**Background**

A rental firm hires out inspection robots to substations and process plants. Each robot patrols stored routes on its own, stops, and aims a thermal and a zoom camera at meters and hot spots. Units change site often. Crews handle them roughly, load them into vans and lean on them. The product is a battery-driven, wheeled patrol robot. We need 120 a year.

**Goals**

- Travel at 1.2 m/s or more on paved routes, climb 15° ramps and cross 30 mm sills at travel speed.
- Turn on the spot in a 1.0 m aisle, and move straight sideways along a row of cabinets.
- Run 5 h at a mean 150 W, then dock and charge unattended.
- Look all round and from level to overhead, from at least 0.8 m above the floor. A half turn with a 90° change of elevation takes at most 5 s.
- Keep the zoom picture usable in rain.
- Return a flat unit to work within 10 minutes.

**Constraints**

- Pass a 750 mm gate in any driving mode; stay under 1.2 m high and 80 kg.
- Carry the two camera modules, together 0.5 kg.
- Work outdoors at -20 to 50 °C, IP54 to IEC 60529.
- Stand still on a 15° ramp without power, yet let a dead unit be pushed away.
- The emergency stop must not depend on software.
- A 100 N push on the head at camera height, from any side, does no lasting damage.
- The existing dock has two contacts 48 mm apart, 312 mm above the floor, leaning 14°. It supplies 58.4 V and 10 A.

The maker is a mid-sized robot builder with machining, sheet-metal, welding, electronics and assembly shops. It has regular suppliers of castings, forgings, extrusions, mouldings, formed plastics, printed parts and drive components.

**Design reasoning**

**What the sites ask of the machine**

1. **Load cases.** I size at the 80 kg limit, 196 N per wheel. A 15° ramp with rolling resistance 0.03 needs 785 × (0.259 + 0.029) = 226 N. On a 128 mm tyre radius that is 7.2 N m per wheel. Five hours at 150 W is 750 Wh.

**Going sideways in a one-metre aisle**

2. **Four steered, driven wheels.** Skid steering can't move sideways. To turn on the spot it would also need about 0.8 × 196 × 195/200 × 0.128 = 20 N m per wheel. Roller wheels go sideways, but their small rollers suit grit and sills badly. Each wheel therefore steers ±90° about a vertical axis through its centre, with pin stops at 96°. Wheelbase is 390 mm and track 400 mm. The body sweeps a circle of about 0.85 m. With the wheels turned across, the width grows from 526 to 656 mm.

3. **Motor and brake in the hub.** A direct-drive motor gives 10 N m rated and 25 N m peak, and needs no shaft through the steering axis. At 112 rpm the robot does 1.5 m/s. Four spring-applied brakes hold 72 N m; the ramp asks 785 × 0.259 × 0.128 = 26 N m. A key switch lifts them from their own small battery. In a side skid with all weight on two wheels, 0.8 × 392 × 0.128 = 40 N m goes into hub bearings 34.5 mm apart, about 1.2 kN each.

4. **The steering reducer is also the corner's bearing.** Turning a loaded tyre on the spot takes about 0.8 × 196 N × 17 mm = 2.7 N m. A 0.75 N m motor through a 50:1 strain wave unit is rated at 12 N m on the axis. The unit's crossed roller bearing takes 187 N m of tilt. The side skid gives 0.8 × 392 × 0.29 = 91 N m. The wheel cable runs through the hollow centre, so steering only twists it. A unit that dies while turning on the spot leaves its wheels slanted, and pushing it like that would take 440 N. Each knuckle arm therefore has a hole in its outer end for a hardened steel bar, 8 mm thick and 220 mm long, which goes out with every unit. In a 1.0 m aisle only 300 mm lie between the steering axis and the cabinets, and the bar needs 34 + 220 = 254 mm to go in and out. With the main switch off and the brakes' key held, the crew first turns the unit in line with the aisle, as its slanted wheels still roll round its middle. Then it lets the brakes close and turns the wheels straight with the bar. I estimate the reducer at up to 20 N m when driven backwards; with the tyre's 2.7 N m that is 119 N at 190 mm from the axis.

5. **No suspension.** Sprung arms would need room in wells that the turning tyres already fill. The hollow tyre, 80 N/mm, is the only spring. The price: at 60 kg a dip of about 147/(80/4) = 7 mm unloads one wheel.

**A heavy battery between turning tyres**

6. **Battery across the middle.** The 51.2 V, 20 Ah pack holds 1,024 Wh and weighs 9.5 kg. On the deck it would stand 158 mm higher and take the electronics' place. It lies in a bent 2.5 mm tray of aluminium 5052 and slides out sideways. The tray's lower edges are cut off, because square ones would run into the tyres.

7. **Deck and spines.** A 6 mm deck of aluminium 6061 carries the four corners. Four 8 mm spine plates hold the drivers, and 30 × 60 × 3 angles tie the steering units on each side. Nose and tail lean 14°, so the docking block lies flat on the tail and meets the dock's contacts.

**A camera head that people will push**

8. **Endless pan, ±90° tilt.** A slip ring avoids having to unwind a cable. Both axes use a small stepper with a 50:1 worm. At friction 0.1 it gives about 0.12 × 50 × 0.4 = 2.4 N m; I rate it at 2. Four kilograms hanging 20 mm off the tilt axis would ask 0.8 N m; pan on a 15° ramp asks 0.2 N m. A belt drive would need a brake to hold its aim. The worm's 4.1° lead locks itself.

9. **A clutch in each wheel.** A 1,000 N disc spring lets the wheel slip at 1,000 × 0.08 to 0.12 × 28.2 mm = 2.3 to 3.4 N m, so a push turns the head without breaking teeth. The encoder ring sits on the shaft side and loses no angle.

10. **A leaning neck.** The pan axis stands 176 mm behind the robot's middle. An upright neck would put half its foot beyond the upper plate, which ends at 179 mm. Leaning 27° brings the foot 123 mm forward. The tube is 60 × 50 × 3, aluminium 6063. The 100 N push gives 37 N m at its foot, 37,200/9,670 = 4 MPa.

11. **Clear glass.** A servo wiper sweeps the zoom window. One newton at a 39 mm mean radius with friction 1 asks 0.04 N m, against 0.08 rated.

**Air in, rain out**

12. Two fans draw filtered air in under the belly. It leaves through side grilles backed by rain traps that drain outside. At a third of the fans' free flow, 150 W warms the air by about 11 K. Foam tape, gaskets and lip seals close the joints, except for 0.8 mm gaps over and under each side panel; the lower one drains the battery tray.

**Making 120 a year**

- Shell, belt, skirt: ABS, vacuum-formed and routed; large skins with open draft.
- Grilles: ASA, injection-moulded, since 31 thin fins are poor work to fill and paint by hand. They need draft and root radii.
- Nose and tail panels, chin, hood, ducts: ASA, printed; visible ones are filled and painted.
- Lead guide, neck panel, bumper carrier: PA12, powder-printed.
- Trays, covers, plates: aluminium, laser-cut, bent or milled where needed. Exposed trays and panels have their edges broken before coating.
- Steering housings, rims, wheel covers, pan and encoder hubs: turned aluminium, with mating seats cut in one set-up where run-out matters.
- Knuckles, gear case, head base: milled aluminium. Axles and worms: steel C45. Head shafts and clutch hubs: stainless 303.
- Pod bodies: extruded aluminium 6063, with faced ends under the gaskets.
- Bought: motors, reducers, brakes, bearings, tyres, encoders, slip ring, cameras, lidar, drivers, battery, computer.

**Assembly and service**

1. Join jambs, spines and drivers to the battery tray; close with the belly pan, then fit the deck.
2. Build steering units and hub wheels aside. Bolt the corners under the deck; fit caps and encoder hubs from above.
3. Fit skirt, electronics, upper plate, lidar and neck; plug in the looms.
4. Lower the bonded bodywork over the neck, plug in its loom through the tail, and close the hatch.
5. Build the head, plug it in, and fix it with four screws.
6. Slide in the battery, fit the side panels and calibrate.

Each wheel cable has a plug in its leg and at least 500 mm of free length, looped above the deck, for the twist. For service, the head comes off first, the hatch is opened and its leads are disconnected; then six screws and one plug free the bodywork.

**Check against the brief**

| Target | Verdict |
|---|---|
| Speed 1.2 m/s | Met, 1.5 |
| 15° ramp, climb and hold | Met, 7.2 of 10 N m; 26 of 72 N m |
| 30 mm sills | To be tested; estimated 115 of 187 N m on the steering bearing |
| 1.0 m aisle, sideways travel | Met, 0.85 m circle; ±90° |
| 750 mm gate | Met driving forwards, 656 mm at worst; missed by 2 mm sideways, where the 752 mm length lies across the gate, and by more on some diagonals |
| Height 1.2 m | Met, below 1.0 m even while tilting |
| 80 kg | Estimated 60 kg; to be weighed |
| 5 h at 150 W | 1,024 Wh for 750; to be tested cold |
| View and camera height | Met, tilt axis at 907 mm; the body hides the nearby floor |
| Aim in 5 s | 3 s at full speed; ramps to be tested |
| Camera modules | Met, 290 + 220 = 510 g carried; tilt asks 0.8 of 2 N m |
| Docking | Contact position met as drawn: 2 × 24 = 48 mm apart, 318 − 25 × sin 14° = 312 mm up, leaning 14°; repeatability to be tested, with the tyres' sink of 147/80 = 2 mm |
| Rain on the glass, IP54, -20 to 50 °C | To be tested |
| Flat unit back in 10 minutes | To be tested; four screws and one plug |
| Dead unit pushed away | Met by key switch while the wheels stand parallel, at 0.03 × 785 = 24 N on the level; to be tested for a unit that dies while turning on the spot: its slanted wheels would skid at 0.8 × 785 × 0.7 = 440 N, so the crew first turns each one straight with the bar, at an estimated 22.7/0.19 = 119 N |
| Stop without software | Met; its contacts cut the supply of the contactor's coil, the head's motors and the brakes, which then close |
| 100 N on the head | Neck 4 MPa, upper pan bearing 355 N; to be tested |
| Leaning crews, vans | Not shown; a person's load on the 3 mm shell must be worked out, and lashing points added |

Weak spots:

- A kerb struck at full speed would load the steering bearing to an estimated three and a half times its rating, so routes must slow for kerbs. This stays open: the buyer has yet to say whether they can; if not, the corner needs a stronger bearing.
- At low friction the head's clutch slips before the motor's 2.6 N m peak.
- A pod pushed hard against its end stop loads one small pin directly; the clutch can't relieve it. At the sun shield's end 100 N puts about 100 × 67/16 = 420 N on the pin and on the M4 screw that meets it. Both must be worked out before release, and made thicker if they yield.

**Still to change: reversing, sideways travel and tight gates**

The model that follows has none of these changes yet, and each holds up its release.

- Safe reversing is missed. The shell rises behind the lidar above its window, which leaves only the tail's depth camera to watch for feet and steps; where it misses someone, a reversing robot could strike or pin a person. A pressure-sensitive edge across the belt's tail and rear corners must open the stop circuit, yet clear the dock when the contacts meet, and the speed in reverse must let the robot stop within the edge's give. Only 7 to 18 mm lie between the belt and the plane of the dock's contacts, so the edge's thickness and the reach of the docking block have to be worked out together, from the dock's shape above its contacts. In sideways travel no depth camera watches for feet and steps at all, so each flank needs one too.
- For the gate, belt, skirt and deck must measure less than 750 mm in every direction, with that edge on; this costs room at the lamps, chin and tail. From a front corner to the opposite rear one the belt measures 824 mm, so its corners have to be drawn anew, with the posts, ledge and shell that follow them.

design.py (build123d, millimetres) builds the pieces and their assembly, and ends with product, the parts list, where each made piece names the folder of its shop programs. Its other words: bodies: what moves as one, the first standing still; joins: how the copies of a body hold; joints: a tree, each at 0 in the pose drawn; couples: gears, screws, belts and cables; rolls: how it runs on the floor; cables: drawn only; order: each copy with the way it comes from, and how far; show: about six seconds of the product at work; along: threaded on before the wire is fixed; bends: pressed aside as the other moves; yearly: how many are made in a year; spec: the ratings, loads, sizes and flows of such a product; drives: what moves each axis; tools: tool points with their payload. Part 1 of 6:

FILE: design.py
"""Wheeled inspection patrol robot: four steered hub motors, a formed shell and a pan-tilt head with two camera pods.
x points to the robot's left, y to its rear, z up."""

import math
from collections import defaultdict, namedtuple
from functools import cache

from build123d import *


# ---------------------------------------------------------------- axes
WHEELBASE, TRACK = 390, 400
TYRE_R, TYRE_W = 128, 56
STEER_RANGE, TILT_RANGE = 90, 90
PAN_Y, TILT_Z = 176, 907
LIDAR_Y, LIDAR_Z, LIDAR_D, LIDAR_H = -206, 593, 100, 100
DECK_Z, DECK_T = 340, 6
DECK_TOP = DECK_Z + DECK_T

# ---------------------------------------------------------------- bodywork
# Half of the bumper's plan: front corner, start and end of the side, rear corner.
BELT_PLAN = [(162, -375), (263, -252), (263, 318), (200, 376)]
BELT_R, BELT_WALL, PANEL_GAP, FORMED_R = 55, 3.2, 0.6, 7
SEAM_Z, BAND_TOP, LEDGE_Z = 388, 424, 444
BAND_LEAN, LEDGE_IN = 2, 18  # how far band and ledge stand inside the plan
LEDGE_W, LEDGE_CORNER_W = 40, 76
SKIRT_IN, SKIRT_FLOOR_W, SKIRT_WALL = 10, 46, 3
SEAM_SEAL_IN, SEAM_SEAL_W, SEAM_SEAL_T, SEAM_GAP = 0.4, 3, 3, 2
SKIRT_TOP = SEAM_Z + PANEL_GAP - SEAM_GAP
BAND_ANGLE = math.degrees(math.atan2(BAND_LEAN, BAND_TOP - SEAM_Z))
CHAMFER_ANGLE = math.degrees(math.atan2(LEDGE_IN - BAND_LEAN, LEDGE_Z - BAND_TOP))
LAMP_X, LAMP_Z, LAMP_W, LAMP_H, LAMP_RIM, LAMP_DEPTH = 110, 406, 50, 28, 2, 24
DEPTH_CAMERA_W, DEPTH_CAMERA_H = 106, 21

SHELL_WALL, SHELL_Z, BOND_GAP = 3, LEDGE_Z + 1.2, 0.2
# Contours of the dome: z, front y, front x, side x, front corner y, rear corner y, rear x, rear y, rounding.
DOME = [
    (420, -358, 164, 253, -272, 324, 204, 372, 20),
    (460, -354, 147, 238, -232, 301, 185, 347, 25),
    (500, -340, 126, 222, -190, 274, 163, 323, 34),
    (550, -306, 98, 199, -131, 226, 133, 294, 42),
    (600, -222, 69, 159, -67, 172, 99, 258, 44),
    (635, -118, 45, 102, -12, 142, 66, 214, 32),
    (652, -48, 30, 62, 18, 130, 44, 180, 20),
]
# Sections of the raised hood: y, crown z, half width at the crease, drop to the crease, flank's run and fall.
HOOD = [
    (-318, 543, 74, 1, 30, 34),
    (-255, 589, 69, 2, 44, 40),
    (-184, 626, 63, 3, 58, 48),
    (-60, 668, 55, 4, 74, 60),
    (60, 682, 52, 4, 84, 66),
    (150, 680, 52, 4, 80, 66),
    (205, 664, 58, 5, 68, 62),
    (262, 590, 46, 3, 26, 34),
]
CREASE_R = 9
NECK_OPENING = (84, 72, 232)  # width, front y, rear y
LIDAR_OPENING_D = 112
ANTENNA_X, ANTENNA_Y, ANTENNA_TOP, ANTENNA_D = 190, 285, 800, 20
ANTENNA_SEAL_Z, ANTENNA_SEAL_SLANT, ANTENNA_SEAL_TURN = 513, 48, 41  # where and how the shell slopes there
TRIM_TILT = 40  # the side, nose and tail openings are routed at this angle to the upright
# Corners of the openings, on the shell's skin: x, y, z, radius.
SIDE_OPENING = [(262, -326, 418, 0), (198, -92, 555, 90), (198, 226, 552, 40), (259, 368, 418, 0)]
NOSE_OPENING = [(-180, -366, 418, 0), (-88, -300, 555, 24), (88, -300, 555, 24), (180, -366, 418, 0)]
TAIL_OPENING = [(-130, 374, 418, 0), (-94, 272, 576, 20), (94, 272, 576, 20), (130, 374, 418, 0)]
FRAME_W, TRIM_GAP = 13, 0.8
TRIM_WALL, BOND_LIP, DRAFT = 2.8, 10, 0.7
FIN_FIRST, FIN_PITCH, FIN_COUNT, FIN_T, FIN_DEPTH = -226, 17, 31, 2, 14
GRILLE_R, GRILLE_ROOT_R = TRIM_WALL / 2, TRIM_WALL / 4  # inside corners behind the frame, and at the roots of fins and bonding lip
FIN_ARC = [(241, LEDGE_Z), (220, 498), (190, 545)]  # x, z of a fin's crest
VENT_Y, VENT_W, VENT_H, VENT_SLOT, VENT_UP, VENT_FLOOR = -20, 136, 28, 10, 144, 480  # air slots between the fins
NOSE_PANEL = [(-355, LEDGE_Z), (-303, 533)]  # y, z of the recessed panel's foot and top
BROW_H, BROW_SIDE = 20, 4
TAIL_PANEL = [(352, LEDGE_Z), (287, 545)]

POST_W, POST_FOOT_T, POST_SCREW_IN, POST_SCREW_GAP = 28, 16, 46, 14  # belt posts
POST_SLEEVE, BELT_WASHER = (6, 10, 1), (5.7, 10, 1)  # the sleeve's diameter, its flange's diameter and thickness
CLIP_SCREW_IN, TAPPING_PILOT = 42, 2.8
CLIP_W, CLIP_T, CLIP_GAP, CLIP_IN, CLIP_LIP = 20, 1, 65, 16, 6
CHIN_Z, CHIN_TOP_W, CHIN_FOOT_W, CHIN_Y, CHEEK_Y, CHEEK_T = 302, 244, 136, (-363, -350), -292, 7
# The service hatch in the tail panel; x runs across it, y up its slope
HATCH_OPENING, HATCH_LAP, HATCH_T, HATCH_FRAME_T = [(96, 20), (74, 124)], (16, 8), 2, 8  # half of the opening; the lap at its sides, and at head and sill
HATCH_SCREW_Y, HATCH_SCREW_OUT, HATCH_REBATE = (32, 112), 10, 3.6
TAIL_DEVICES, DEVICE_D = {"stop": (0, 100), "switch": (-54, 52), "socket": (54, 52), "release": (0, 48)}, 22
SWITCH_SIDE, SWITCH_DEPTH, BUTTON_DEPTH, SOCKET_DEPTH, PANEL_NUT = 43, 53, 47, 26, (DEVICE_D, 27, 6)

# ---------------------------------------------------------------- chassis
DECK_IN = 15  # inside the bumper's plan
DECK_EDGE_BREAK = 0.3  # on its outline and windows, cut by the program
BATTERY = (340, 128, 150)
BOX_X, BOX_Y, BOX_Z, BOX_CUT, BOX_T, BOX_FLANGE = 228, 86, 185, 20, 2.5, 24  # the battery tray across the middle
SIDE_T, SIDE_GAP = 2, 0.8
BOX_END = BOX_X - SIDE_T
JAMB_W, JAMB_H, JAMB_Z, JAMB_SCREW, DOOR_SCREW = 12, 128, 273, 45, 57  # a side panel is screwed to two jambs; their screws, from the middle
BATTERY_HANDLE, BATTERY_PLUG = (96, 36, 10, 34), (-24, 112, 64, 24, 4)  # width, reach, bar and height; y, height, width, depth and reach
RAIL_X, RAIL_W, RAIL_H, RAIL_T, RAIL_HALF, RAIL_SCREW_Y = 149, 30, 60, 3, 238, (95, 130)  # an angle ties the two steering units of a side
DECK_WINDOWS = [(-306, -150), (150, 258)]  # over the drivers
STOP_Y, STOP_Z = 32, (250, 275)  # the two screws in a side panel
SPINE_X, SPINE_T, BELLY_Z, NOSE_Y, NOSE_LEAN = 66, 8, 150, 298, 14
PAN_T, PAN_W, PAN_WAIST_Y, PAN_TOP = 2, 170, (250, 280), 339
SPINE_TOP_Y, SPINE_FOOT_Y, SPINE_END_Z, NOSE_SCREW_Z = (125, 220, 310), (40, 230), (230, 310), (185, 264)
# Pockets in a spine plate's inner face, between the threads and round the driver: from and to along the robot, and in height
SPINE_POCKETS = [(50, 84, 157, 178), (92, 221, 157, 197), (239, 286, 157, 197), (270, 304, 203, 297), (134, 211, 303, 333), (229, 301, 303, 333), (93, 111, 239, 301)]
SPINE_WEB, SPINE_POCKET_R = 2, 8.5
CHIN_SCREW_X, CHIN_SCREW_Z, REAR_CAMERA_Z = 35, 318, 235
DRIVER, DRIVER_Y, DRIVER_Z = (150, 97, 32), 190, 250
BOX_SCREW_X = (-200, -110, 110, 200)

# ---------------------------------------------------------------- electronics, all
TRAY, TRAY_T, EAR, EAR_T = (146, 140), 4, 10, 4.5
TRAY_TOP = DECK_TOP + TRAY_T
TRAY_WINDOWS = [(-109, 13, 30, 60), (-31, 0, 110, 18), (-129, 86, 16, 50), (124, 86, 26, 50)]  # x, y, length, width; between the units and the battery's pads
UPPER_Z, UPPER_T, UPPER_POST, UPPER_POST_D = 523, 6, (90, 165), 16
UPPER_TOP = UPPER_Z + UPPER_T
# Bought units with two ears: x, y, length, width, height.
ON_TRAY = {
    "Computer": (-45, -85, 150, 100, 50),
    "Contactor": (88, -100, 46, 44, 58),
    "Negative bar": (88, -58, 46, 24, 20),
    "Brake chopper": (75, -14, 84, 48, 34),
    "Release battery": (95, 36, 76, 40, 68),
    "Inertial unit": (14, 36, 36, 36, 20),
    "Converter 24 V": (-65, 97, 74, 70, 32),
    "Converter 12 V": (55, 97, 74, 70, 32),
}
ON_DECK = {"Fuse block": (0, 290, 84, 48, 34), "Charge guard": (-90, 290, 46, 40, 26), "Body socket": (90, 290, 46, 30, 40)}  # behind the service hatch
ROUTER = (0, -70, 110, 72, 26)
CONTROL_BOARD, CONTROL_BOARD_AT, BOARD_T, BOARD_EDGE, SPACER_H = (116, 84), (-77, 13), 1.6, 5, 5
CONTROL_PLUGS = {"supply": (-40, 34), "front drivers": (-9, 34), "rear drivers": (16, 34), "stop": (37, 34), "right lamp": (-40, -34), "left lamp": (-29, -34)}
CONTROL_PLUGS |= {"front fan": (-16, -34), "rear fan": (-5, -34), "computer": (12, -34), "contactor": (34, -34), "head": (44, 4)}
FAN_Y, FAN_SIDE, FAN_DEPTH, FAN_PITCH, FAN_BORE = 140, 80, 25, 71.5, 76
GUARD_T, FILTER_T, RETAINER_WALL, RETAINER_BARB = 3, 5, 1.5, (50, 0.8, 1.6)  # the barb's length, depth and height
DUCT_X, DUCT_HALF, DUCT_WALL, DUCT_Z, DUCT_FALL = 160, 78, 2, (446, 528), 10  # its floor falls outward at this angle
DUCT_WINDOW, DUCT_LIP, SCUPPER_D, SCUPPER_Z = (510, 524), (184, 504), 7, 451.5  # foot and top of the window; x and z of the lip's edge

# ---------------------------------------------------------------- steering but for the knuckle
STEER_SEAT_Z, STEER_RATIO = 303, 50
REDUCER_D, REDUCER_FLANGE_D, REDUCER_FLANGE_T, REDUCER_PCD, REDUCER_DEPTH = 74, 95, 8, 84, 25.5  # strain wave unit, size 20
OUTPUT_D, OUTPUT_Z, OUTPUT_PCD, INPUT_D, INPUT_Z, INPUT_PCD, REDUCER_BORE, REDUCER_SHAFT = 62, -19, 46, 34, 31.5, 27.5, 21, 26
OUTPUT_THREAD, INPUT_THREAD, ARM_COUNTERBORE = 6, 4.5, (7.5, 3)  # depths of the M4 and the M3 threads; diameter and depth
STEER_MOTOR_D, STEER_GAP_D, STEER_ROTOR_BORE, STEER_STACK = 70, 51, 40, (43, 53)
HOUSING_D, HOUSING_FLANGE_D, HOUSING_PCD, HOUSING_TOP, CAP_T, CAP_SCREW_Z = 76, 98, 86, 69, 3, 65
HOUSING_SEAT = DECK_Z - STEER_SEAT_Z
TUBE_STOCK, TUBE_D, TUBE_BORE, TUBE_Z = 18, 17, 13, (277, 388)
ENCODER_HUB_D, ENCODER_HUB_LIP, ENCODER_SET, TUBE_FLAT = 26, 2, 3.5, (0.5, 6)  # the set screw, from the tube's end; depth and length of its flat
CABLE_BUSH, CABLE_BUSH_FLANGE = (10, 8), (17, 2)  # bore and length; diameter and thickness
PLUG_Z, PLUG_H, WHEEL_CABLE_D = 312, 8, 8
TWIST_LOOP = (515, 79)  # top and radius of the free loop in a wheel's cable: 500 of it take the steering's twist
STEER_PIN, STEER_PIN_AT, STEER_LUG, STEER_LUG_ANGLE = (8, 40), (-53, 0, 274), (6, 20), 76  # dowels that meet at 96 degrees either way
STOP_PRESS = 0.02  # the holes for the stop pins of steering and tilt and for the lidar's dowels are reamed so much under the pins
ARM_Z, ARM_W, ARM_TAPER, ARM_STEP, ARM_CHANNEL, CHANNEL_X = (266, 286), 68, 3, 2, (8.5, 277), (-33, 0)
ARM_POCKET, ARM_POCKET_X, ARM_POCKET_TOP = (10, 18), -70, 282  # half sizes
BAR_HOLE = (8.2, 19)  # diameter and depth; with a bar in it, a dead unit's wheel is turned straight by hand
LEG_X, LEG_W, LEG_WALL, LEG_SCREW_X = (-82, -33), 56, 8, (-73, -42)
LEG_THIN, LEG_THIN_Z = 5, (178, 230)  # the walls between axle and screws; centres of the pocket in the back
LEG_BACK, LEG_HOLE, LEG_NOTCH = 13, 20, (14, 263)  # the wall at the axle, the hole that the wheel's plug passes, width and height of the cable's notch
WHEEL_PLUG, WHEEL_PLUG_AT, PLUG_SLEEVE = (16, 64), (-61, 0, 203), (32, 24)  # diameter and length of the plug and of the foam round it
LEG_TOP = ARM_Z[0] + ARM_STEP
LEG_COVER_T, LEG_COVER_SCREWS = 1.5, [(-74, 138), (-74, 182), (-50, 188), (-50, 238)]
LEG_COVER_EDGE = [(-66, 154), (-42, 178)]  # x, z of the slant where the cover's cheeks widen
ENCODER_D, ENCODER_BORE, ENCODER_T, ENCODER_GAP = 31, 19, 3, 0.5
ENCODER_SEAT_D = ENCODER_BORE - 0.04  # the ring is bonded on
READER, READER_GAP, READER_BACK_GAP = (22, 8, 8), 16, 7  # its size, and the pitch of its through holes and of the threads in its back

# ---------------------------------------------------------------- hub motor; z runs outward along the axle
RIM_R, RIM_BORE_R, RIM_HALF, COVER_R, COVER_PCD, COVER_SPIGOT = 95, 87, 20, 99, 182, 4
SPIGOT_PLAY = 0.1  # H8/f7 in the rim: the magnets run within 0.05 of the centre
INNER_FACE, OUTER_FACE, COVER_POCKET = -22.5, 23, (84.5, 22)  # the pocket's radius and floor
DOME_POCKET = (36, 82, 23)  # radii and floor of a deeper ring under the outer cover's dome
STATOR_R, STATOR_BORE_R, STATOR_HALF, STATOR_SLOTS, AIR_GAP = 80, 60, 8, 30, 0.6
CARRIER_HALF, CARRIER_BORE, KEY = 4, 20, (6, 12)
CARRIER_HUB_R, CARRIER_HUB_Z, CARRIER_NOSE_R, CARRIER_PLAY = 18, 8, 11, 0.2  # the hub lies between the axle's shoulder and the outer bearing's inner ring
CARRIER_DRUM_R, STATOR_STOP, MAGNET_HALF, MAGNET_STOP = 57.5, (2, 1.5), STATOR_HALF + 1, 1  # shoulders that line stator and magnets up
INNER_BEARING, INNER_BEARING_Z, OUTER_BEARING, OUTER_BEARING_Z = (25, 42, 9), -25, (17, 35, 10), 9  # 6905 and 6003
WHEEL_SEAL, WHEEL_SEAL_Z, INNER_BOSS_R = (25, 35, 5), -31, 26
BRAKE_D, BRAKE_PCD, BRAKE_TOP, BRAKE_DISC_Z, BRAKE_HUB_D, BRAKE_HUB_AF = 116, 106, 19, (13.5, 16), 44, 41
AXLE_FLANGE_D, AXLE_FLANGE_T, AXLE_PCD, LEAD_HOLE_Z = 44, 6, 35, -9
AXLE_END = LEG_X[1] - AXLE_FLANGE_T
LEAD_GROMMET, LEAD_GROMMET_R, SHEATH_END, PHASE_D, SIGNAL_D = (6, 8, 8), 5, -22, 2.2, 2.4  # three leads leave the axle on each side
WHEEL_RING, WHEEL_READER_ANGLE = (2 * INNER_BOSS_R + 0.1, 68, 2), 120
BOSS_STEP_R, BOSS_STEP_Z = 24, -18.5  # above the ring the turning boss stands 2 clear of the reader
BRAKE_DISC_D, SHAFT_PRESS = 94, 0.05  # a pressed shaft is so much larger than its bore
SEAT_PRESS = 0.03  # the wheel bearings' seats are so much smaller than the outer ring (P7); retaining compound holds it when the hub is hot
TREAD_SIPES = 30
TYRE_CHAMBER, TYRE_CHAMBER_R = (38, 17), 109.5  # width and height of the hollow that is the wheel's spring
# DIN 471: the groove's diameter and width; the ring's thickness and greatest width; height and width of its lugs, their holes and the gap between them.
Circlip = namedtuple("Circlip", "groove groove_w t b lug lug_w hole gap")
HEAD_CLIP, AXLE_CLIP = Circlip(16.2, 1.1, 1, 2.3, 3.8, 3.4, 1.7, 3.3), Circlip(23.9, 1.3, 1.2, 3, 4.4, 4, 2, 4)
CLUTCH_CLIP = Circlip(19, 1.3, 1.2, 2.6, 4, 4, 2, 3.6)

# ---------------------------------------------------------------- neck and head; the head's x and y from the pan axis
NECK_W, NECK_DEPTH, NECK_WALL, NECK_LEAN, NECK_TOP_Y = 60, 50, 3, 27, 180
NECK_FOOT_T, NECK_FOOT, NECK_SCREW, NECK_CAP_T, NECK_CAP_SCREW = 6, (52, 56), (42, 46), 8, (17, 15)
PLATE_Z, PLATE_T, BASE_PLAN, BASE_SCREW = 785, 6, (51, 57, 12), (35, 44)
PLATE_PLAN, PLATE_R, PLATE_PLAY = (40, 52), 8.5, 0.3  # the plate stays on the neck, and the shell's opening passes over it
HEAD_SOCKET = (0, 35, 28, 22, 20)  # x, y, length, width, height
BASE_SHOULDER, BASE_TOP, BASE_STEP = 820, 830, (42, 46, 14)
SCALLOP_AT, SCALLOP_D, SCALLOP_DEPTH = (44, 46), 18, 6  # in the shoulder's corners
BASE_BAYS, BASE_BAY_R = [((36, 37), BASE_SHOULDER), ((30, 48), BASE_SHOULDER - 4)], 10  # half sizes and roof of the room for plug and slack
NECK_Z = (UPPER_TOP + NECK_FOOT_T, PLATE_Z - NECK_CAP_T)
NECK_FOOT_Y = NECK_TOP_Y - (NECK_Z[1] - NECK_Z[0]) * math.tan(math.radians(NECK_LEAN))
NECK_LENGTH = (NECK_Z[1] - NECK_Z[0]) / math.cos(math.radians(NECK_LEAN))
WELL_Z, WELL_FLOOR, WELL_WALL, WELL_SLIT = 600, 6, 2.5, 4.5  # the slit lets the well pass the neck's cap
DRAIN_AT, DRAIN_D, HOSE_END_Z = (15, 212), 6, BELLY_Z - 4
SHAFT_D, SHAFT_AF, SHAFT_BORE, HEAD_BEARING, WORM_BEARING = 17, 13, 7, (17, 26, 5), (5, 16, 5)  # 6803 and 625
HEAD_SEAT_D, WORM_SEAT_D = HEAD_BEARING[1] - 0.01, WORM_BEARING[1] + 0.03  # the worm's bearing is bonded in
PAN_FLANGE_D, PAN_FLANGE_Z, PAN_FLANGE_PCD, PAN_SHAFT_TOP, PAN_BEARING_Z = 38, (826, 831), 29, 891, (837, 856)
HUB_D, HUB_Z, HUB_SPIGOT_D, HUB_SCREW = 64, (832, 854), 34, (19, 17)
FLOOR_T, HOOD_PLAN, HOOD_TOP, HOOD_WALL = 3, (50, 61, 7), 959, 2.5
HOOD_BEVEL, HOOD_FACET = 7, 10  # the roof's front and rear edge; the facets at the foot of the front corners
HOOD_SLOT, HOOD_GASKET_HALF, HOOD_FOAM_T, HOOD_FOAM_GAP = 9.5, 22, 2, 1.35  # half widths; the foam is squeezed by a third
HOOD_WASHER, HEAD_VENT, HEAD_VENT_AT, CASE_LEAD_IN = (3.6, 7.5, 1), (5, 12, 0.3), (0, 46), 1.5  # the vent's hole, diameter and thickness
CASE_X, CASE_Y, CASE_Z, CASE_ROOM = 47, (-24, 30), (857, 955), (36, 22, 863, 949)  # the room's half width, back, floor and roof
LID_T, LID_SCREWS, LID_DOWELS = 8, [(i * 41.5, z) for i in (-1, 1) for z in (863, 949)], [(-41.5, 880), (41.5, 934)]
HOOD_SCREWS, HOOD_PLAY, STANDOFF = [(30, 940), (-30, 874)], 0.35, (5.5, 30, 6)  # x, z in the hood's back; across flats, length and stud
CASE_CABLE, TILT_BEARING_X, READER_COUNTERBORE = (3, 941), 37, 4
GUIDE_X, GUIDE_Z, GUIDE_W, GUIDE_EYE, GUIDE_FOOT_T, GUIDE_SCREWS = -2, (925, 929), 11, 6.5, 3, [(8, 920), (8, 929)]  # it holds the pods' leads
TILT_PIN, TILT_PIN_R, TILT_PIN_DEPTH = (5, 22), 17, 5  # the head of the wheel's screw meets these dowels at 95 degrees either way
MODULE, WHEEL_TEETH, WHEEL_FACE, WORM_PITCH_D, BACKLASH = 0.8, 50, 8, 11.2, 0.04
LEAD_ANGLE = math.degrees(math.asin(MODULE / WORM_PITCH_D))
WHEEL_PITCH_D = WHEEL_TEETH * MODULE / math.cos(math.radians(LEAD_ANGLE))
WORM_LEAD, WORM_CENTRE = math.pi * WHEEL_PITCH_D / WHEEL_TEETH, (WHEEL_PITCH_D + WORM_PITCH_D) / 2
WORM_HALF, WORM_SET_Z, WHEEL_SET_Z, WHEEL_RING_Z, PAN_WHEEL_Z, TILT_WHEEL_X = 8, 17.5, -9.5, 8.5, 879, -22.5
WHEEL_BORE, WHEEL_RECESS, CLUTCH_FLANGE = 20, (32, 0.5), (40, 1.5)  # diameters, with depth and thickness
DISC_SPRING, DISC_FITTED = (20.4, 40, 1), 1.35  # DIN 2093 C 40: pressed down from its free 2.3, it gives 1000 N
STEPPER, STEPPER_PITCH, STEPPER_PILOT, PILOT_SEAT = (35, 28), 26, 22, 2.2  # NEMA 14, and the depth of its pilot's seat
HEAD_BOARD, HEAD_BOARD_Z = (80, 66), 894
HEAD_PLUGS = {"slip ring": (-30.5, 17), "thermal camera": (-20, 17), "zoom camera": (-12.5, 17), "tilt motor": (-3, 17), "tilt encoder": (8.5, 17)}
HEAD_PLUGS |= {"pan motor": (20, 17), "pan encoder": (31.5, 17), "wiper": (24, 26)}
POD_X, POD_W, POD_H, POD_HALF, POD_R, POD_WALL, POD_INNER_WALL, POD_PLATE_T = 55, 78, 91, 59, 8, 3, 6, 5
POD_SCREW_IN, POD_SEAT_D, POD_PAD, POD_ACCESS_D = 7.5, 15, (22, 56, 2), 28
GASKET_T, GASKET_W, REBATE = 1, 2.7, (3, 0.8)  # the rebate's width and depth: the gasket is squeezed by a fifth
CAMERA_X, CRADLE, CRADLE_SCREW_Y = 44, (30, 60, 12), 16
CRADLE_TOP = POD_WALL - POD_H / 2 + CRADLE[2]
CAMERA_BODY, CAMERA_SOCKET = (40, 38, 36), (36, 16, 8, 5)  # width, front and back; x, width, height and depth of the socket in its back
SHIELD_T, SHIELD_HALF, SHIELD_X, SHIELD_FLAP_Z, SHIELD_SCREW_Y, SHIELD_SLOT = 1.5, 67, (2, 84), 20, 8, 32
THERMAL_WINDOW, THERMAL_LAMP = (39, -10, 32), (38, 30, 5)  # x, z, diameter
ZOOM_WINDOW, ZOOM_LAMP = (35, -5, 42, 50), (23, 32, 14)
WIPER_AT, WIPER_LENGTH, WIPER_PARK, WIPER_SWEEP = (53, 34), 60, 15, 63
BLADE_Y, BLADE_W, BLADE_TOP, WIPER_ROOF = (16, 62), 4, 3.8, 6.8  # heights over the glass
BLADE_SPINE_H, BLADE_SPINE_T = 2, 0.4
WIPER_SHAFT_D, WIPER_CORD, WIPER_GLAND = 4, 1.5, (6.4, 2)  # the gland's diameter and depth: it squeezes the O-ring's cord by a fifth
SERVO_EARS, SERVO_EAR_T, SERVO_THREAD = (-19, 8), 2, (3.6, 4.2)  # depths of thread and drill
DESICCANT, DESICCANT_Z = (40, 20, 8), 22
LEAF_T, LEAF_R, LEAF_Y, LEAF_FREE = 0.3, 1.2, (42, 37, 11, 5.5), 8  # bent so many degrees further than it sits, the leaf presses with 1 N
POD_TRIM = (100, -37, 16)  # length, foot and top of the panel on a pod's outer side

# ================================================================ modelling helpers
PITCH = {2: 0.4, 2.5: 0.45, 3: 0.5, 4: 0.7, 5: 0.8, 6: 1.0}
CLEAR = {2: 2.4, 2.5: 2.9, 3: 3.4, 4: 4.5, 5: 5.5, 6: 6.6}
UP, DOWN = (0, 0, 1), (0, 0, -1)
BASE = (Align.CENTER, Align.CENTER, Align.MIN)
CUT = Mode.SUBTRACT


def sin(a):
    return math.sin(math.radians(a))


def cos(a):
    return math.cos(math.radians(a))


def tan(a):
    return math.tan(math.radians(a))


def ring(pcd, count, z=0.0, start=0.0):
    return [(pcd / 2 * cos(start + 360 * k / count), pcd / 2 * sin(start + 360 * k / count), z) for k in range(count)]


def corners(x, y, z=0.0, at=(0, 0)):
    return [(at[0] + i * x, at[1] + j * y, z) for i, j in ((-1, -1), (1, -1), (1, 1), (-1, 1))]


def both_sides(half):
    return half + [(-x, y) for x, y in reversed(half)]


def moved_in(points, by):
    """A convex polygon with its sides moved inward: all by one size, or each by its own."""
    pts = [Vector(*p[:2]) for p in points]
    n, turn = len(pts), 1 if (pts[1] - pts[0]).cross(pts[2] - pts[1]).Z > 0 else -1
    by = by if isinstance(by, (list, tuple)) else [by] * n
    inward = [Vector(0, 0, turn).cross(pts[(k + 1) % n] - pts[k]).normalized() for k in range(n)]
    out = []
    for k in range(n):
        a, b = inward[k - 1], inward[k]
        det = a.X * b.Y - a.Y * b.X
        out.append((pts[k].X + (by[k - 1] * b.Y - by[k] * a.Y) / det, pts[k].Y + (by[k] * a.X - by[k - 1] * b.X) / det))
    return out


def outline(points, radius=0.0, on=Plane.XY):
    """A face through the points on that plane; a third value is the radius of that corner."""
    face = Face(Wire.make_polygon([p[:2] for p in points]))
    for p in points:
        if r := (p[2] if len(p) > 2 else radius):
            face = face.fillet_2d(r, [face.vertices().sort_by_distance((*p[:2], 0))[0]])
    return on * (face if face.normal_at().Z > 0 else -face)


def prism(points, start, end, on=Plane.XY, radius=0.0, mode=Mode.ADD):
    """Extrudes an outline along the plane's normal, from start to end."""
    extrude(outline(points, radius, on.offset(start)), end - start, dir=on.z_dir, mode=mode)


def broken(profile, size=0.5):
    """A profile of (r, z) with a lead-in chamfer on each outside corner."""
    pts = [Vector(*p) for p in profile]
    turn = sum(a.cross(b).Z for a, b in zip(pts, pts[1:] + pts[:1]))
    out = []
    for a, b, c in zip(pts[-1:] + pts, pts, pts[1:] + pts[:1]):
        u, v = (a - b).normalized(), (c - b).normalized()
        if b.X > 0 and v.cross(u).Z * turn > 0 and abs(u.dot(v)) < 0.2 and min((a - b).length, (c - b).length) > 2.5 * size:
            out += [tuple(b + w * size)[:2] for w in (u, v)]
        else:
            out.append((b.X, b.Y))
    return out


def turned(profile, mode=Mode.ADD):
    """Revolves a profile of (r, z) about z."""
    revolve(outline(profile, on=Plane.XZ), Axis.Z, mode=mode)


def block(x, y, z, mode=Mode.ADD):
    """A box between two values on each axis."""
    add(Solid.make_box(abs(x[1] - x[0]), abs(y[1] - y[0]), abs(z[1] - z[0]), Plane((min(x), min(y), min(z)))), mode=mode)


def pegs(points, way, d, length, mode=Mode.ADD):
    add([Solid.make_cylinder(d / 2, length, Plane(p, z_dir=way)) for p in points], mode=mode)


def holes(points, way, d, depth):
    pegs(points, way, d, depth, CUT)


def cones(points, way, d0, d1, length, mode=CUT):
    add([Solid.make_cone(d0 / 2, d1 / 2, length, Plane(p, z_dir=way)) for p in points], mode=mode)


def drilled(points, way, d, depth):
    """Blind holes that end in the drill's point."""
    holes(points, way, d, depth)
    cones([Vector(p) + Vector(way).normalized() * depth for p in points], way, d, 0, d / 2 / tan(59))


def tapped(points, way, d, depth):
    """Blind threads, with the tapping drill three pitches deeper."""
    drilled(points, way, round(d - PITCH[d], 2), depth + 3 * PITCH[d])
    holes(points, way, d, depth)


def countersunk(points, way, d, depth):
    """Clearance holes for ISO 10642 screws."""
    holes(points, way, CLEAR[d], depth)
    cones(points, way, 2.24 * d, d, 0.62 * d)


def slot_face(x0, x1, width):
    """A round-ended slot between two centres on the x axis."""
    with BuildSketch() as shape:
        SlotCenterPoint(((x0 + x1) / 2, 0), (x1, 0), width)
    return shape.sketch


def slot(x0, x1, width, z0, z1, mode=CUT):
    extrude(Plane.XY.offset(z0) * slot_face(x0, x1, width), z1 - z0, dir=UP, mode=mode)


def box_plan(x, y, cut=0.0, at=(0, 0)):
    """A rectangle of half sizes x and y, with its corners cut off."""
    half = [(x - cut, -y), (x, cut - y), (x, y - cut), (x - cut, y)] if cut else [(x, -y), (x, y)]
    return [(at[0] + u, at[1] + v) for u, v in both_sides(half)]


def folded(line, t, r):
    """Section of a bent sheet that lies to the left of the line; r is the inside radius of its bends."""
    pts = [Vector(*p) for p in line]
    left = [Vector(0, 0, 1).cross(b - a).normalized() for a, b in zip(pts, pts[1:])]
    front, back = [tuple(pts[0])[:2]], [tuple(pts[0] + left[0] * t)[:2]]
    for p, a, b in zip(pts[1:], left, left[1:]):
        outside = a.cross(b).Z > 0
        front.append((p.X, p.Y, r + t * outside))
        back.append((*tuple(p + (a + b) * (t / (1 + a.dot(b))))[:2], r + t * (not outside)))
    return front + [tuple(pts[-1])[:2], tuple(pts[-1] + left[-1] * t)[:2]] + back[::-1]


def curve(rows, t):
    """The row at t, on natural cubic splines through the rows; their first value is the running one."""
    ts, n = [r[0] for r in rows], len(rows)
    h = [b - a for a, b in zip(ts, ts[1:])]
    k = min(max(sum(t >= v for v in ts) - 1, 0), n - 2)
    a, b, out = (ts[k + 1] - t) / h[k], (t - ts[k]) / h[k], []
    for v in zip(*rows):
        m = [0.0] * n
        for _ in range(20):
            for i in range(1, n - 1):
                m[i] = (6 * ((v[i + 1] - v[i]) / h[i] - (v[i] - v[i - 1]) / h[i - 1]) - h[i - 1] * m[i - 1] - h[i] * m[i + 1]) / (2 * (h[i - 1] + h[i]))
        out.append(a * v[k] + b * v[k + 1] + ((a**3 - a) * m[k] + (b**3 - b) * m[k + 1]) * h[k] ** 2 / 6)
    return out


# ================================================================ bodywork
def belt_contour(inset, z):
    return outline(moved_in(both_sides(BELT_PLAN), inset), max(BELT_R - inset, 8), Plane.XY.offset(z))


def belt_profile(wall):
    """Inset and height of the belt's foot, the band's top and the ledge's edge, on the outer skin or a wall inside it."""
    section = [(0, SEAM_Z), (BAND_LEAN, BAND_TOP), (LEDGE_IN, LEDGE_Z), (100, LEDGE_Z), (100, SEAM_Z)]
    return moved_in(section, [wall, wall, wall, 0, 0])[:3]


def belt_body(wall, foot=SEAM_Z + PANEL_GAP):
    (inset, _), band, ledge = belt_profile(wall)
    with BuildPart() as body:
        loft([belt_contour(inset + (foot - SEAM_Z) * tan(BAND_ANGLE), foot), belt_contour(*band), belt_contour(*ledge)], ruled=True)
        fillet([e for e in body.edges() if e.bounding_box().min.Z > band[1] - 1 and e.bounding_box().size.Z < 1], FORMED_R - wall)
    return body.part


def skirt_body(wall, top=SKIRT_TOP):
    lean = SKIRT_IN / (SEAM_Z - DECK_TOP)
    with BuildPart() as body:
        loft([belt_contour((SEAM_Z - z) * lean + wall * math.hypot(1, lean), z) for z in (DECK_TOP + wall, top)], ruled=True)
        fillet(body.edges().group_by(Axis.Z)[0], FORMED_R - wall)
    return body.part


# The band's face at the lamps: x to the left, z out of the bumper.
BUMPER = Plane((0, BELT_PLAN[0][1] + (LAMP_Z - SEAM_Z) * tan(BAND_ANGLE), LAMP_Z), (1, 0, 0), (0, -cos(BAND_ANGLE), sin(BAND_ANGLE)))
LAMP_WINDOW = (LAMP_W - 2 * LAMP_RIM + 1, LAMP_H - 2 * LAMP_RIM + 1)
CAMERA_WINDOW = (DEPTH_CAMERA_W + 1.2, DEPTH_CAMERA_H + 1.2)


def facet(k, side):
    """Middle of a corner flat of the bumper's plan (0 front, 2 rear), or its side at y = 0 (1), with x pointing out."""
    a, b = (Vector(side * x, y) for x, y in BELT_PLAN[k : k + 2])
    return Plane(Vector(a.X, 0) if k == 1 else (a + b) / 2, (b - a).cross(Vector(0, 0, side)), UP).location


def spot(frame, *point):
    return tuple((frame * Pos(*point)).position)


def heading(frame, way):
    return tuple(round(v, 6) for v in (frame * Pos(*way)).position - frame.position)


POSTS = [facet(k, side) for side in (-1, 1) for k in range(3)]
POST_FOOT = [(-POST_SCREW_IN, j * POST_SCREW_GAP / 2) for j in (-1, 1)]
POST_SCREWS = [spot(post, *p, DECK_TOP) for post in POSTS for p in POST_FOOT]
BELT_SCREW = (-(BAND_LEAN + LEDGE_IN) / 2, 0, (BAND_TOP + LEDGE_Z) / 2)
BELT_SCREW_WAY = (-cos(CHAMFER_ANGLE), 0, -sin(CHAMFER_ANGLE))
CLIPS = [facet(0, side) * Pos(0, j * CLIP_GAP / 2, LEDGE_Z) for side in (-1, 1) for j in (-1, 1)]
CLIP_SCREWS = [spot(clip, -CLIP_SCREW_IN, 0, 0) for clip in CLIPS]
ANTENNAS = [(i * ANTENNA_X, ANTENNA_Y, LEDGE_Z) for i in (-1, 1)]


def ledge_opening():
    """The ledge is wider in the rear corners, where the antennas stand."""
    widths = [LEDGE_W, LEDGE_W, LEDGE_CORNER_W, LEDGE_W, LEDGE_CORNER_W, LEDGE_W, LEDGE_W, LEDGE_W]
    return outline(moved_in(both_sides(BELT_PLAN), [LEDGE_IN + w for w in widths]), 10, Plane.XY.offset(LEDGE_Z))


def bumper_windows():
    with BuildSketch() as windows:
        with Locations((-LAMP_X, 0), (LAMP_X, 0)):
            SlotOverall(*LAMP_WINDOW)
        RectangleRounded(*CAMERA_WINDOW, 6)
    return windows.sketch


def make_belt():
    with BuildPart() as belt:
        add(belt_body(0))
        add(belt_body(BELT_WALL, SEAM_Z), mode=CUT)
        extrude(ledge_opening(), -2 * BELT_WALL, mode=CUT)
        extrude(BUMPER * bumper_windows(), 2 * BELT_WALL, both=True, mode=CUT)
        holes(CLIP_SCREWS, DOWN, CLEAR[4], BELT_WALL)
        holes(ANTENNAS, DOWN, 16.5, BELT_WALL)  # N bulkhead
        for post in POSTS:
            holes([spot(post, *(Vector(BELT_SCREW) - Vector(BELT_SCREW_WAY)))], heading(post, BELT_SCREW_WAY), CLEAR[5], BELT_WALL + 2)
    return belt.part


def skirt_opening():
    """The floor is a rim, notched round the steering units."""
    with BuildSketch() as opening:
        add(belt_contour(SKIRT_IN + SKIRT_FLOOR_W, 0))
        with Locations(*corners(TRACK / 2, WHEELBASE / 2)):
            RectangleRounded(82, 82, 8)
    return opening.sketch


def make_skirt():
    with BuildPart() as skirt:
        add(skirt_body(0))
        add(skirt_body(SKIRT_WALL, SEAM_Z + 1), mode=CUT)
        extrude(Plane.XY.offset(DECK_TOP) * skirt_opening(), 2 * SKIRT_WALL, dir=UP, mode=CUT)
        holes(POST_SCREWS, UP, POST_SLEEVE[0] + 1.5, 2 * SKIRT_WALL)
    return skirt.part


def make_seam_seal():  # foam tape on the skirt's rim; the belt squeezes it by a third
    foot = SKIRT_TOP + (SEAM_GAP - SEAM_SEAL_T) / 2
    with BuildPart() as seal:
        extrude(belt_contour(SEAM_SEAL_IN, foot), SEAM_SEAL_T, dir=UP)
        extrude(belt_contour(SEAM_SEAL_IN + SEAM_SEAL_W, foot), SEAM_SEAL_T, dir=UP, mode=CUT)
    return seal.part


def dome_points(z):
    """Points round the dome at that height: eight flats with blended corners."""
    _, front, front_x, side, front_corner, rear_corner, rear_x, rear, blend = curve(DOME, z)
    plan = [Vector(x, y, z) for x, y in both_sides([(front_x, front), (side, front_corner), (side, rear_corner), (rear_x, rear)])]
    net = []
    for a, b in zip(plan, plan[1:] + plan[:1]):
        share = 0.36 * math.tanh(blend / (b - a).length / 0.36)
        net += [a, a + (b - a) * share, (a + b) / 2, b + (a - b) * share]
    points = []
    for k in range(len(net)):
        p, q, r, s = (net[(k + i) % len(net)] for i in (-1, 0, 1, 2))
        points += [(p + q * 4 + r) / 6, (p + q * 23 + r * 23 + s) / 48]
    return points[28:] + points[:28]


@cache
def dome(wall):
    """The shell's dome, or the same a wall further in."""
    levels, contours = 14, []
    for k in range(levels):
        z = DOME[0][0] + (DOME[-1][0] - DOME[0][0]) * sin(60 * k / (levels - 1)) / sin(60)
        here, above, points = dome_points(z), dome_points(z + 0.1), []
        for j, p in enumerate(here):
            normal = (here[(j + 1) % len(here)] - here[j - 1]).cross(above[j] - p).normalized()
            flat = Vector(normal.X, normal.Y, 0)
            points.append(p - flat * (wall / flat.length**2))
        contours.append(Wire([Edge.make_spline(points, periodic=True, parameters=list(range(len(points) + 1)))]))
    return Solid.make_loft(contours)


@cache
def hood(wall):
    """The raised middle of the shell, from the brow to behind the neck."""
    count, sections = 24, []
    for k in range(count):
        y = HOOD[0][0] + (HOOD[-1][0] - HOOD[0][0]) * sin(75 * k / (count - 1)) / sin(75)
        (_, z, x, drop, run, fall), (_, z1, x1, *_) = curve(HOOD, y), curve(HOOD, y + 1)
        crown = wall * math.hypot(1, z1 - z)
        flank = wall * math.hypot(1, fall / run, z1 - z + (x1 - x) * fall / run)
        crease = (x - (flank - crown) * run / fall, z - drop - crown)
        foot = (x + run, z - drop - fall - flank)
        a, b, c, d = (Vector(side * p[0], y, p[1]) for side, p in ((-1, foot), (-1, crease), (1, crease), (1, foot)))
        keel = Vector(0, y, foot[1] - 30)
        top = Edge.make_three_point_arc(b, (0, y, z - crown), c)
        lead_in = (CREASE_R - wall) * tan((b - a).get_angle(top % 0) / 2)
        left, right = b + (a - b).normalized() * lead_in, c + (d - c).normalized() * lead_in
        top = top.trim(lead_in / top.length, 1 - lead_in / top.length)
        creases = [Edge.make_tangent_arc(left, b - a, top @ 0), Edge.make_tangent_arc(top @ 1, top % 1, right)]
        sections.append(Wire([Edge.make_line(a, left), creases[0], top, creases[1], Edge.make_line(right, d), Edge.make_line(d, keel), Edge.make_line(keel, a)]))
    return Solid.make_loft(sections)


@cache
def shell_body(wall):
    return dome(wall).fuse(hood(wall))


# Planes square to the routed edges of the openings.
SIDE_TRIM = Plane((0, 0, 0), (0, 1, 0), (sin(TRIM_TILT), 0, cos(TRIM_TILT)))
NOSE_TRIM = Plane((0, 0, 0), (1, 0, 0), (0, -sin(TRIM_TILT), cos(TRIM_TILT)))
TAIL_TRIM = Plane((0, 0, 0), (-1, 0, 0), (0, sin(TRIM_TILT), cos(TRIM_TILT)))


def opening_outline(rim, plane, side=0.0, top=0.0):
    """An opening of the shell, seen square to its plane, and narrowed at its sides and top."""
    points = moved_in([tuple(plane.to_local_coords(Vector(p[:3])))[:2] for p in rim], [side, top, side, 0])
    return outline([(*p, c[3] and max(c[3] - top, 4)) for p, c in zip(points, rim)], on=plane)


def opening(rim, plane, inset=0.0, draft=0.0):
    """What that opening takes away; with a draft it narrows outward."""
    heights = [plane.to_local_coords(Vector(p[:3])).Z for p in rim]
    side, top = inset if isinstance(inset, tuple) else (inset, inset)
    ends = [(h, (h - sum(heights) / 4) * tan(draft)) for h in (min(heights) - 45, max(heights) + 30)]
    low, high = (Pos(plane.z_dir * h) * opening_outline(rim, plane, side + more, top + more) for h, more in ends)
    return Solid.make_loft([low.outer_wire(), high.outer_wire()], True) if draft else Solid.extrude(low, plane.z_dir * (ends[1][0] - ends[0][0]))


def shell_top_openings():
    width, front, rear = NECK_OPENING
    with BuildSketch() as openings:
        with Locations((0, (front + rear) / 2)):
            RectangleRounded(width, rear - front, 7)
        with Locations((0, LIDAR_Y)):
            Circle(LIDAR_OPENING_D / 2)
        with Locations((-ANTENNA_X, ANTENNA_Y), (ANTENNA_X, ANTENNA_Y)):
            Circle(ANTENNA_D / 2 + 1.5)
    return openings.sketch


def make_shell():
    side = opening(SIDE_OPENING, SIDE_TRIM)
    with BuildPart() as shell:
        add(shell_body(0))
        split(bisect_by=Plane.XY.offset(SHELL_Z))
        add(shell_body(SHELL_WALL), mode=CUT)
        add([side, side.mirror(Plane.YZ), opening(NOSE_OPENING, NOSE_TRIM), opening(TAIL_OPENING, TAIL_TRIM)], mode=CUT)
        extrude(Plane.XY.offset(SHELL_Z + 10) * shell_top_openings(), 250, dir=UP, mode=CUT)
    return shell.part


def behind_fins(depth):
    """What lies that far and further behind the fins' crest."""
    return Solid.make_cylinder(FIN_CREST.radius - depth, 800, Plane(FIN_CREST.arc_center, z_dir=(0, 1, 0)))


def depth_behind_fins(point):
    return FIN_CREST.radius - math.hypot(point.X - FIN_CREST.arc_center.X, point.Z - FIN_CREST.arc_center.Z)


def panel_face(line):
    """The plane of an end panel's recess, from its foot and top in y and z."""
    (y0, z0), (y1, z1) = line
    end = math.copysign(1, y0)
    return Plane((0, y0, z0), (-end, 0, 0), (0, end * (z1 - z0), abs(y1 - y0))).location


def behind_panel(line):
    return lambda depth: panel_face(line) * Solid.make_box(600, 600, 300, Plane((-300, -300, -300 - depth)))


# A trim panel fills an opening of the shell: a recess in a frame that is flush with the skin, with a lip that is bonded under the shell.
Trim = namedtuple("Trim", "rim plane frame behind")
SIDE = Trim(SIDE_OPENING, SIDE_TRIM, (FRAME_W, FRAME_W), lambda depth: behind_fins(FIN_DEPTH + depth))
NOSE = Trim(NOSE_OPENING, NOSE_TRIM, (BROW_SIDE, BROW_H), behind_panel(NOSE_PANEL))
TAIL = Trim(TAIL_OPENING, TAIL_TRIM, (BROW_SIDE, 14), behind_panel(TAIL_PANEL))
TAIL_FACE, LIP_DEPTH = panel_face(TAIL_PANEL), SHELL_WALL + BOND_GAP
FINS = [FIN_FIRST + k * FIN_PITCH for k in range(FIN_COUNT)]
VENTS = [y + FIN_PITCH / 2 for y in FINS if abs(y + FIN_PITCH / 2 - VENT_Y) < VENT_W / 2]
FIN_CREST = Edge.make_three_point_arc(*((x, -400, z) for x, z in FIN_ARC))
SCUPPER_X = FIN_CREST.arc_center.X + math.sqrt((FIN_CREST.radius - FIN_DEPTH) ** 2 - (SCUPPER_Z - FIN_CREST.arc_center.Z) ** 2)
SCUPPERS = [spot(SIDE_TRIM.location.inverse(), SCUPPER_X + 2, y, SCUPPER_Z) for y in VENTS]
SCUPPER_WAY = heading(SIDE_TRIM.location.inverse(), (-1, 0, 0))


def fins():
    """The grille's fins, thinner toward the mould's cavity."""
    crest = SIDE_TRIM.to_local_coords(Vector(FIN_ARC[-1][0], 0, FIN_ARC[-1][1])).Z
    wedge = [(FIN_T / 2 + (crest - h) * tan(DRAFT), h) for h in (crest - 80, crest + 10)]
    with BuildPart() as comb:
        for y in FINS:
            prism([(y + u, h) for u, h in both_sides(wedge)], -260, -60, Plane(SIDE_TRIM.origin, SIDE_TRIM.x_dir, -SIDE_TRIM.y_dir))
        add(behind_fins(0), mode=Mode.INTERSECT)
        add(dome(1), mode=Mode.INTERSECT)
    return comb.part


def frame_edges(face):
    """The edges of a face that run round the grille's frame."""
    return [e for e in face.edges() if (e @ 0.5).Z > LEDGE_Z and (e @ 0.5).X > DUCT_X]


@cache
def under_trim(name, wall):
    """What lies under a trim panel's outer face, or a wall further in."""
    trim = TRIMS[name]
    with BuildPart() as recess:
        add(opening(trim.rim, trim.plane, tuple(w - wall for w in trim.frame), -DRAFT))
        block((-400, 400), (-500, 500), (0, LEDGE_Z + TRIM_WALL - 2 * wall), CUT)
        add(trim.behind(wall), mode=CUT)
        if name == "side" and not wall:
            add(fins(), mode=CUT)
            fillet([e for e in recess.edges() if max(map(depth_behind_fins, e.vertices())) > FIN_DEPTH - 0.1], GRILLE_ROOT_R)
    with BuildPart() as body:
        add(opening(trim.rim, trim.plane, TRIM_GAP + wall, DRAFT))
        add(dome(wall), mode=Mode.INTERSECT)
        add(dome(LIP_DEPTH + wall))
        add(recess.part, mode=CUT)
        if name == "side" and wall:
            fillet(frame_edges(max(body.faces().filter_by(GeomType.BSPLINE), key=lambda f: f.bounding_box().max.X)), GRILLE_R)
        elif name == "side":
            fillet(frame_edges(body.faces().sort_by(SortBy.AREA)[-1]), GRILLE_ROOT_R)
    return body.part


TRIMS = {"side": SIDE, "nose": NOSE, "tail": TAIL}


@cache
def trim_panel(name):
    trim = TRIMS[name]
    with BuildPart() as panel:
        add(opening(trim.rim, trim.plane, -BOND_LIP))
        split(bisect_by=Plane.XY.offset(LEDGE_Z))
        add(under_trim(name, 0), mode=Mode.INTERSECT)
        add(under_trim(name, TRIM_WALL), mode=CUT)
    return panel.part


def moulded_grille():
    """x runs along the robot, z the way the mould opens."""
    with BuildPart() as grille:
        add(SIDE_TRIM.to_local_coords(trim_panel("side")))
        with BuildSketch(Plane.XY.offset(VENT_FLOOR)):
            with Locations(*[(y, VENT_UP) for y in VENTS]):
                RectangleRounded(VENT_SLOT, VENT_H, 3)
        extrude(amount=50, taper=DRAFT, mode=CUT)
    return grille.part


@cache
def make_grille_left():
    with BuildPart() as grille:
        add(moulded_grille())
        holes(SCUPPERS, SCUPPER_WAY, SCUPPER_D, TRIM_WALL + 4)  # they drain the air duct to the outside
    return grille.part


def make_grille_right():
    with BuildPart() as grille:
        add(make_grille_left())
        mirror(about=Plane.YZ, mode=Mode.REPLACE)
    return grille.part

def make_nose_panel():
    with BuildPart() as panel:
        add(trim_panel("nose"))
    return panel.part


HATCH = TAIL_FACE * Pos(0, 0, HATCH_T)  # its outer face
HATCH_SCREWS = [(i * (curve([p[::-1] for p in HATCH_OPENING], y)[1] + HATCH_SCREW_OUT), y) for i in (-1, 1) for y in HATCH_SCREW_Y]


def hatch_plan(side=0.0, end=0.0):
    """The hatch's opening, widened at its sides and at its head and sill."""
    return moved_in(both_sides(HATCH_OPENING), [-side, -end] * 2)


def make_tail_panel():
    face = Plane(TAIL_FACE)
    with BuildPart() as panel:
        add(trim_panel("tail"))
        prism(hatch_plan(*HATCH_LAP), -HATCH_FRAME_T, -1, face, radius=8)
        prism(hatch_plan(), -HATCH_FRAME_T, 1, face, radius=6, mode=CUT)
        prism(hatch_plan(HATCH_REBATE, HATCH_REBATE), -SEAM_GAP, 1, face, radius=6 + HATCH_REBATE, mode=CUT)
        holes([spot(TAIL_FACE, *p, 1) for p in HATCH_SCREWS], heading(TAIL_FACE, DOWN), 5, HATCH_FRAME_T + 1)  # for heat-set inserts M4
    return panel.part


def make_hatch_seal():  # foam tape; the hatch squeezes it by a third
    foot = -SEAM_GAP
    with BuildPart() as seal:
        prism(hatch_plan(SEAM_SEAL_W, SEAM_SEAL_W), foot, foot + SEAM_SEAL_T, radius=6 + SEAM_SEAL_W)
        prism(hatch_plan(), foot, foot + SEAM_SEAL_T, radius=6, mode=CUT)
    return seal.part


def make_service_hatch():
    with BuildPart() as hatch:
        prism(hatch_plan(*HATCH_LAP), -HATCH_T, 0, radius=8)
        holes([(*p, 0) for p in TAIL_DEVICES.values()], DOWN, DEVICE_D + 0.5, HATCH_T)
        holes([(*p, 0) for p in HATCH_SCREWS], DOWN, 5, HATCH_T)
    return hatch.part


def make_belt_post():
    floor, (_, band, ledge) = DECK_TOP + SKIRT_WALL, belt_profile(BELT_WALL)
    low, high = ((-band[0] - (ledge[0] - band[0]) * t, band[1] + (ledge[1] - band[1]) * t) for t in (0.1, 0.9))
    with BuildPart() as post:
        section = [(-22, floor), (-22, 390), (low[0], 416), low, high, (-32, high[1]), (-40, 390), (-40, floor + POST_FOOT_T), (-56, floor + POST_FOOT_T), (-56, floor)]
        prism(section, -POST_W / 2, POST_W / 2, Plane.XZ)
        holes([(*p, floor) for p in POST_FOOT], UP, POST_SLEEVE[0] + 0.3, POST_FOOT_T)
        holes([BELT_SCREW], BELT_SCREW_WAY, 6, BELT_WALL + 11)  # for a heat-set insert M5
    return post.part


def make_post_sleeve():  # it takes the screw's pull off the plastic
    (d, flange, t), grip = POST_SLEEVE, SKIRT_WALL + POST_FOOT_T
    with BuildPart() as sleeve:
        turned([(2.15, 0), (d / 2, 0), (d / 2, grip), (flange / 2, grip), (flange / 2, grip + t), (2.15, grip + t)])
    return sleeve.part


CLIP_LINE = [(-CLIP_SCREW_IN - 7, 0), (-CLIP_IN, 0), (-CLIP_IN, CLIP_LIP)]


def make_shell_clip():
    with BuildPart() as clip:
        prism(folded(CLIP_LINE, CLIP_T, CLIP_T), -CLIP_W / 2, CLIP_W / 2, Plane.XZ)
        holes([(-CLIP_SCREW_IN, 0, 0)], UP, CLEAR[4], CLIP_T)
    return clip.part


CAMERA_SCREWS = [(x, 0, -LAMP_DEPTH) for x in (-22.5, 22.5)]
LAMP_SCREWS = [(x, 0, -LAMP_DEPTH) for x in (-LAMP_X, LAMP_X)]
CARRIER_T, LAMP_LEAD = 4, 14


def make_bumper_carrier():  # behind the lamps and the depth camera
    with BuildPart() as carrier:
        block((-LAMP_X - 22, LAMP_X + 22), (-13, 13), (-LAMP_DEPTH - CARRIER_T, -LAMP_DEPTH))
        for x in (-70, 70):
            block((x - 12, x + 12), (-13, 13), (-LAMP_DEPTH, -BELT_WALL))
            block((x - 9, x + 9), (-10, 10), (-LAMP_DEPTH - CARRIER_T, -BELT_WALL - 3), CUT)
        holes(CAMERA_SCREWS, DOWN, CLEAR[3], CARRIER_T)
        holes(LAMP_SCREWS, DOWN, CLEAR[4], CARRIER_T)
        holes([(x, 0, -LAMP_DEPTH) for x in (-LAMP_X - LAMP_LEAD, 0, LAMP_X + LAMP_LEAD)], DOWN, 10, CARRIER_T)
    return carrier.part


def make_headlight():
    with BuildPart() as lamp:
        slot(LAMP_H / 2 - LAMP_W / 2, LAMP_W / 2 - LAMP_H / 2, LAMP_H, 0, 2, Mode.ADD)
        chamfer(lamp.edges().group_by(Axis.Z)[-1], 1)
        slot(LAMP_H / 2 - LAMP_W / 2, LAMP_W / 2 - LAMP_H / 2, LAMP_H - 2 * LAMP_RIM, -LAMP_DEPTH, 0, Mode.ADD)
        cones([(x, 0, 2) for x in (-10, 10)], DOWN, 17, 9, 3)
        holes([(0, 0, -LAMP_DEPTH)], UP, 4, 9)
    return lamp.part


DEPTH_LENSES = [(-44, 13), (-9, 10), (11, 15), (44, 13)]  # x, diameter


def make_depth_camera():
    with BuildPart() as camera:
        prism(box_plan(DEPTH_CAMERA_W / 2, DEPTH_CAMERA_H / 2), -LAMP_DEPTH, 1, radius=5.4)
        prism(box_plan(DEPTH_CAMERA_W / 2 - 1.5, DEPTH_CAMERA_H / 2 - 1.5), -1.5, 1, radius=4, mode=CUT)
        for x, d in DEPTH_LENSES:
            cones([(x, 0, -1.5)], DOWN, d, d - 5, 2.5)
        holes(CAMERA_SCREWS, UP, 3, 6)
    return camera.part


def make_air_filter():  # its corners clear the fan's screws
    with BuildPart() as pad:
        prism(box_plan(FAN_SIDE / 2 + 0.5, FAN_SIDE / 2 + 0.5, 18), GUARD_T, GUARD_T + FILTER_T)
    return pad.part


def make_air_duct():
    """A rain trap behind a grille's slots. Air enters it by a high window over a lip."""
    reach, (foot, top), (lip_x, lip_z), inner = BELT_PLAN[1][0], DUCT_Z, DUCT_LIP, DUCT_X + DUCT_WALL
    floor = lambda x: (x, foot + (SCUPPER_X - x) * tan(DUCT_FALL))
    section = [floor(DUCT_X), floor(reach), (reach, top), (DUCT_X, top)]
    with BuildPart() as duct:
        prism(section, -DUCT_HALF, DUCT_HALF, Plane.XZ)
        add(SIDE.behind(TRIM_WALL + BOND_GAP / 2), mode=Mode.INTERSECT)
        prism(moved_in(section, DUCT_WALL), DUCT_WALL - DUCT_HALF, DUCT_HALF - DUCT_WALL, Plane.XZ, mode=CUT)
        prism([(inner, DUCT_WINDOW[0] - DUCT_WALL), (lip_x, lip_z), (lip_x, lip_z + DUCT_WALL), (inner, DUCT_WINDOW[0])], -DUCT_HALF, DUCT_HALF, Plane.XZ)
        block((DUCT_X, inner), (2 * DUCT_WALL - DUCT_HALF, DUCT_HALF - 2 * DUCT_WALL), DUCT_WINDOW, CUT)
    return duct.part


def guard_slots(z0, z1):
    for k in range(-7, 8):
        reach = math.sqrt((FAN_BORE / 2) ** 2 - (abs(k) * 4.8 + 1.8) ** 2)
        block((k * 4.8 - 1.8, k * 4.8 + 1.8), (-reach, reach), (z0, z1), CUT)


def make_fan_guard():
    half, (length, depth, height) = FAN_SIDE / 2, RETAINER_BARB
    with BuildPart() as frame:
        prism(box_plan(half, half), 0, GUARD_T, radius=4)
        holes(corners(FAN_PITCH / 2, FAN_PITCH / 2), UP, 5, GUARD_T)
        guard_slots(0, GUARD_T)
        for i in (-1, 1):
            block((-length / 2 - 1, length / 2 + 1), (i * (half - depth - 0.2), i * half), (0, height), CUT)
    return frame.part


def make_filter_retainer():  # it snaps onto the guard, and pulls off by hand
    half, floor, (length, depth, height) = FAN_SIDE / 2 + 0.2, GUARD_T + FILTER_T, RETAINER_BARB
    with BuildPart() as cap:
        prism(box_plan(half + RETAINER_WALL, half + RETAINER_WALL), 0.2, floor + RETAINER_WALL, radius=3)
        prism(box_plan(half, half), 0, GUARD_T + 0.1, radius=1.5, mode=CUT)
        prism(box_plan(half, half, 17), 0, floor, mode=CUT)  # its corners seat on the guard
        holes(corners(FAN_PITCH / 2, FAN_PITCH / 2), UP, 9.6, floor)
        guard_slots(floor, floor + RETAINER_WALL)
        for i in (-1, 1):
            prism([(i * half, 0.2), (i * half, height), (i * (FAN_SIDE / 2 - depth), height), (i * (FAN_SIDE / 2 - depth), height - 0.3)], -length / 2, length / 2, Plane.YZ)
    return cap.part


ANTENNA_BASE_H = 90
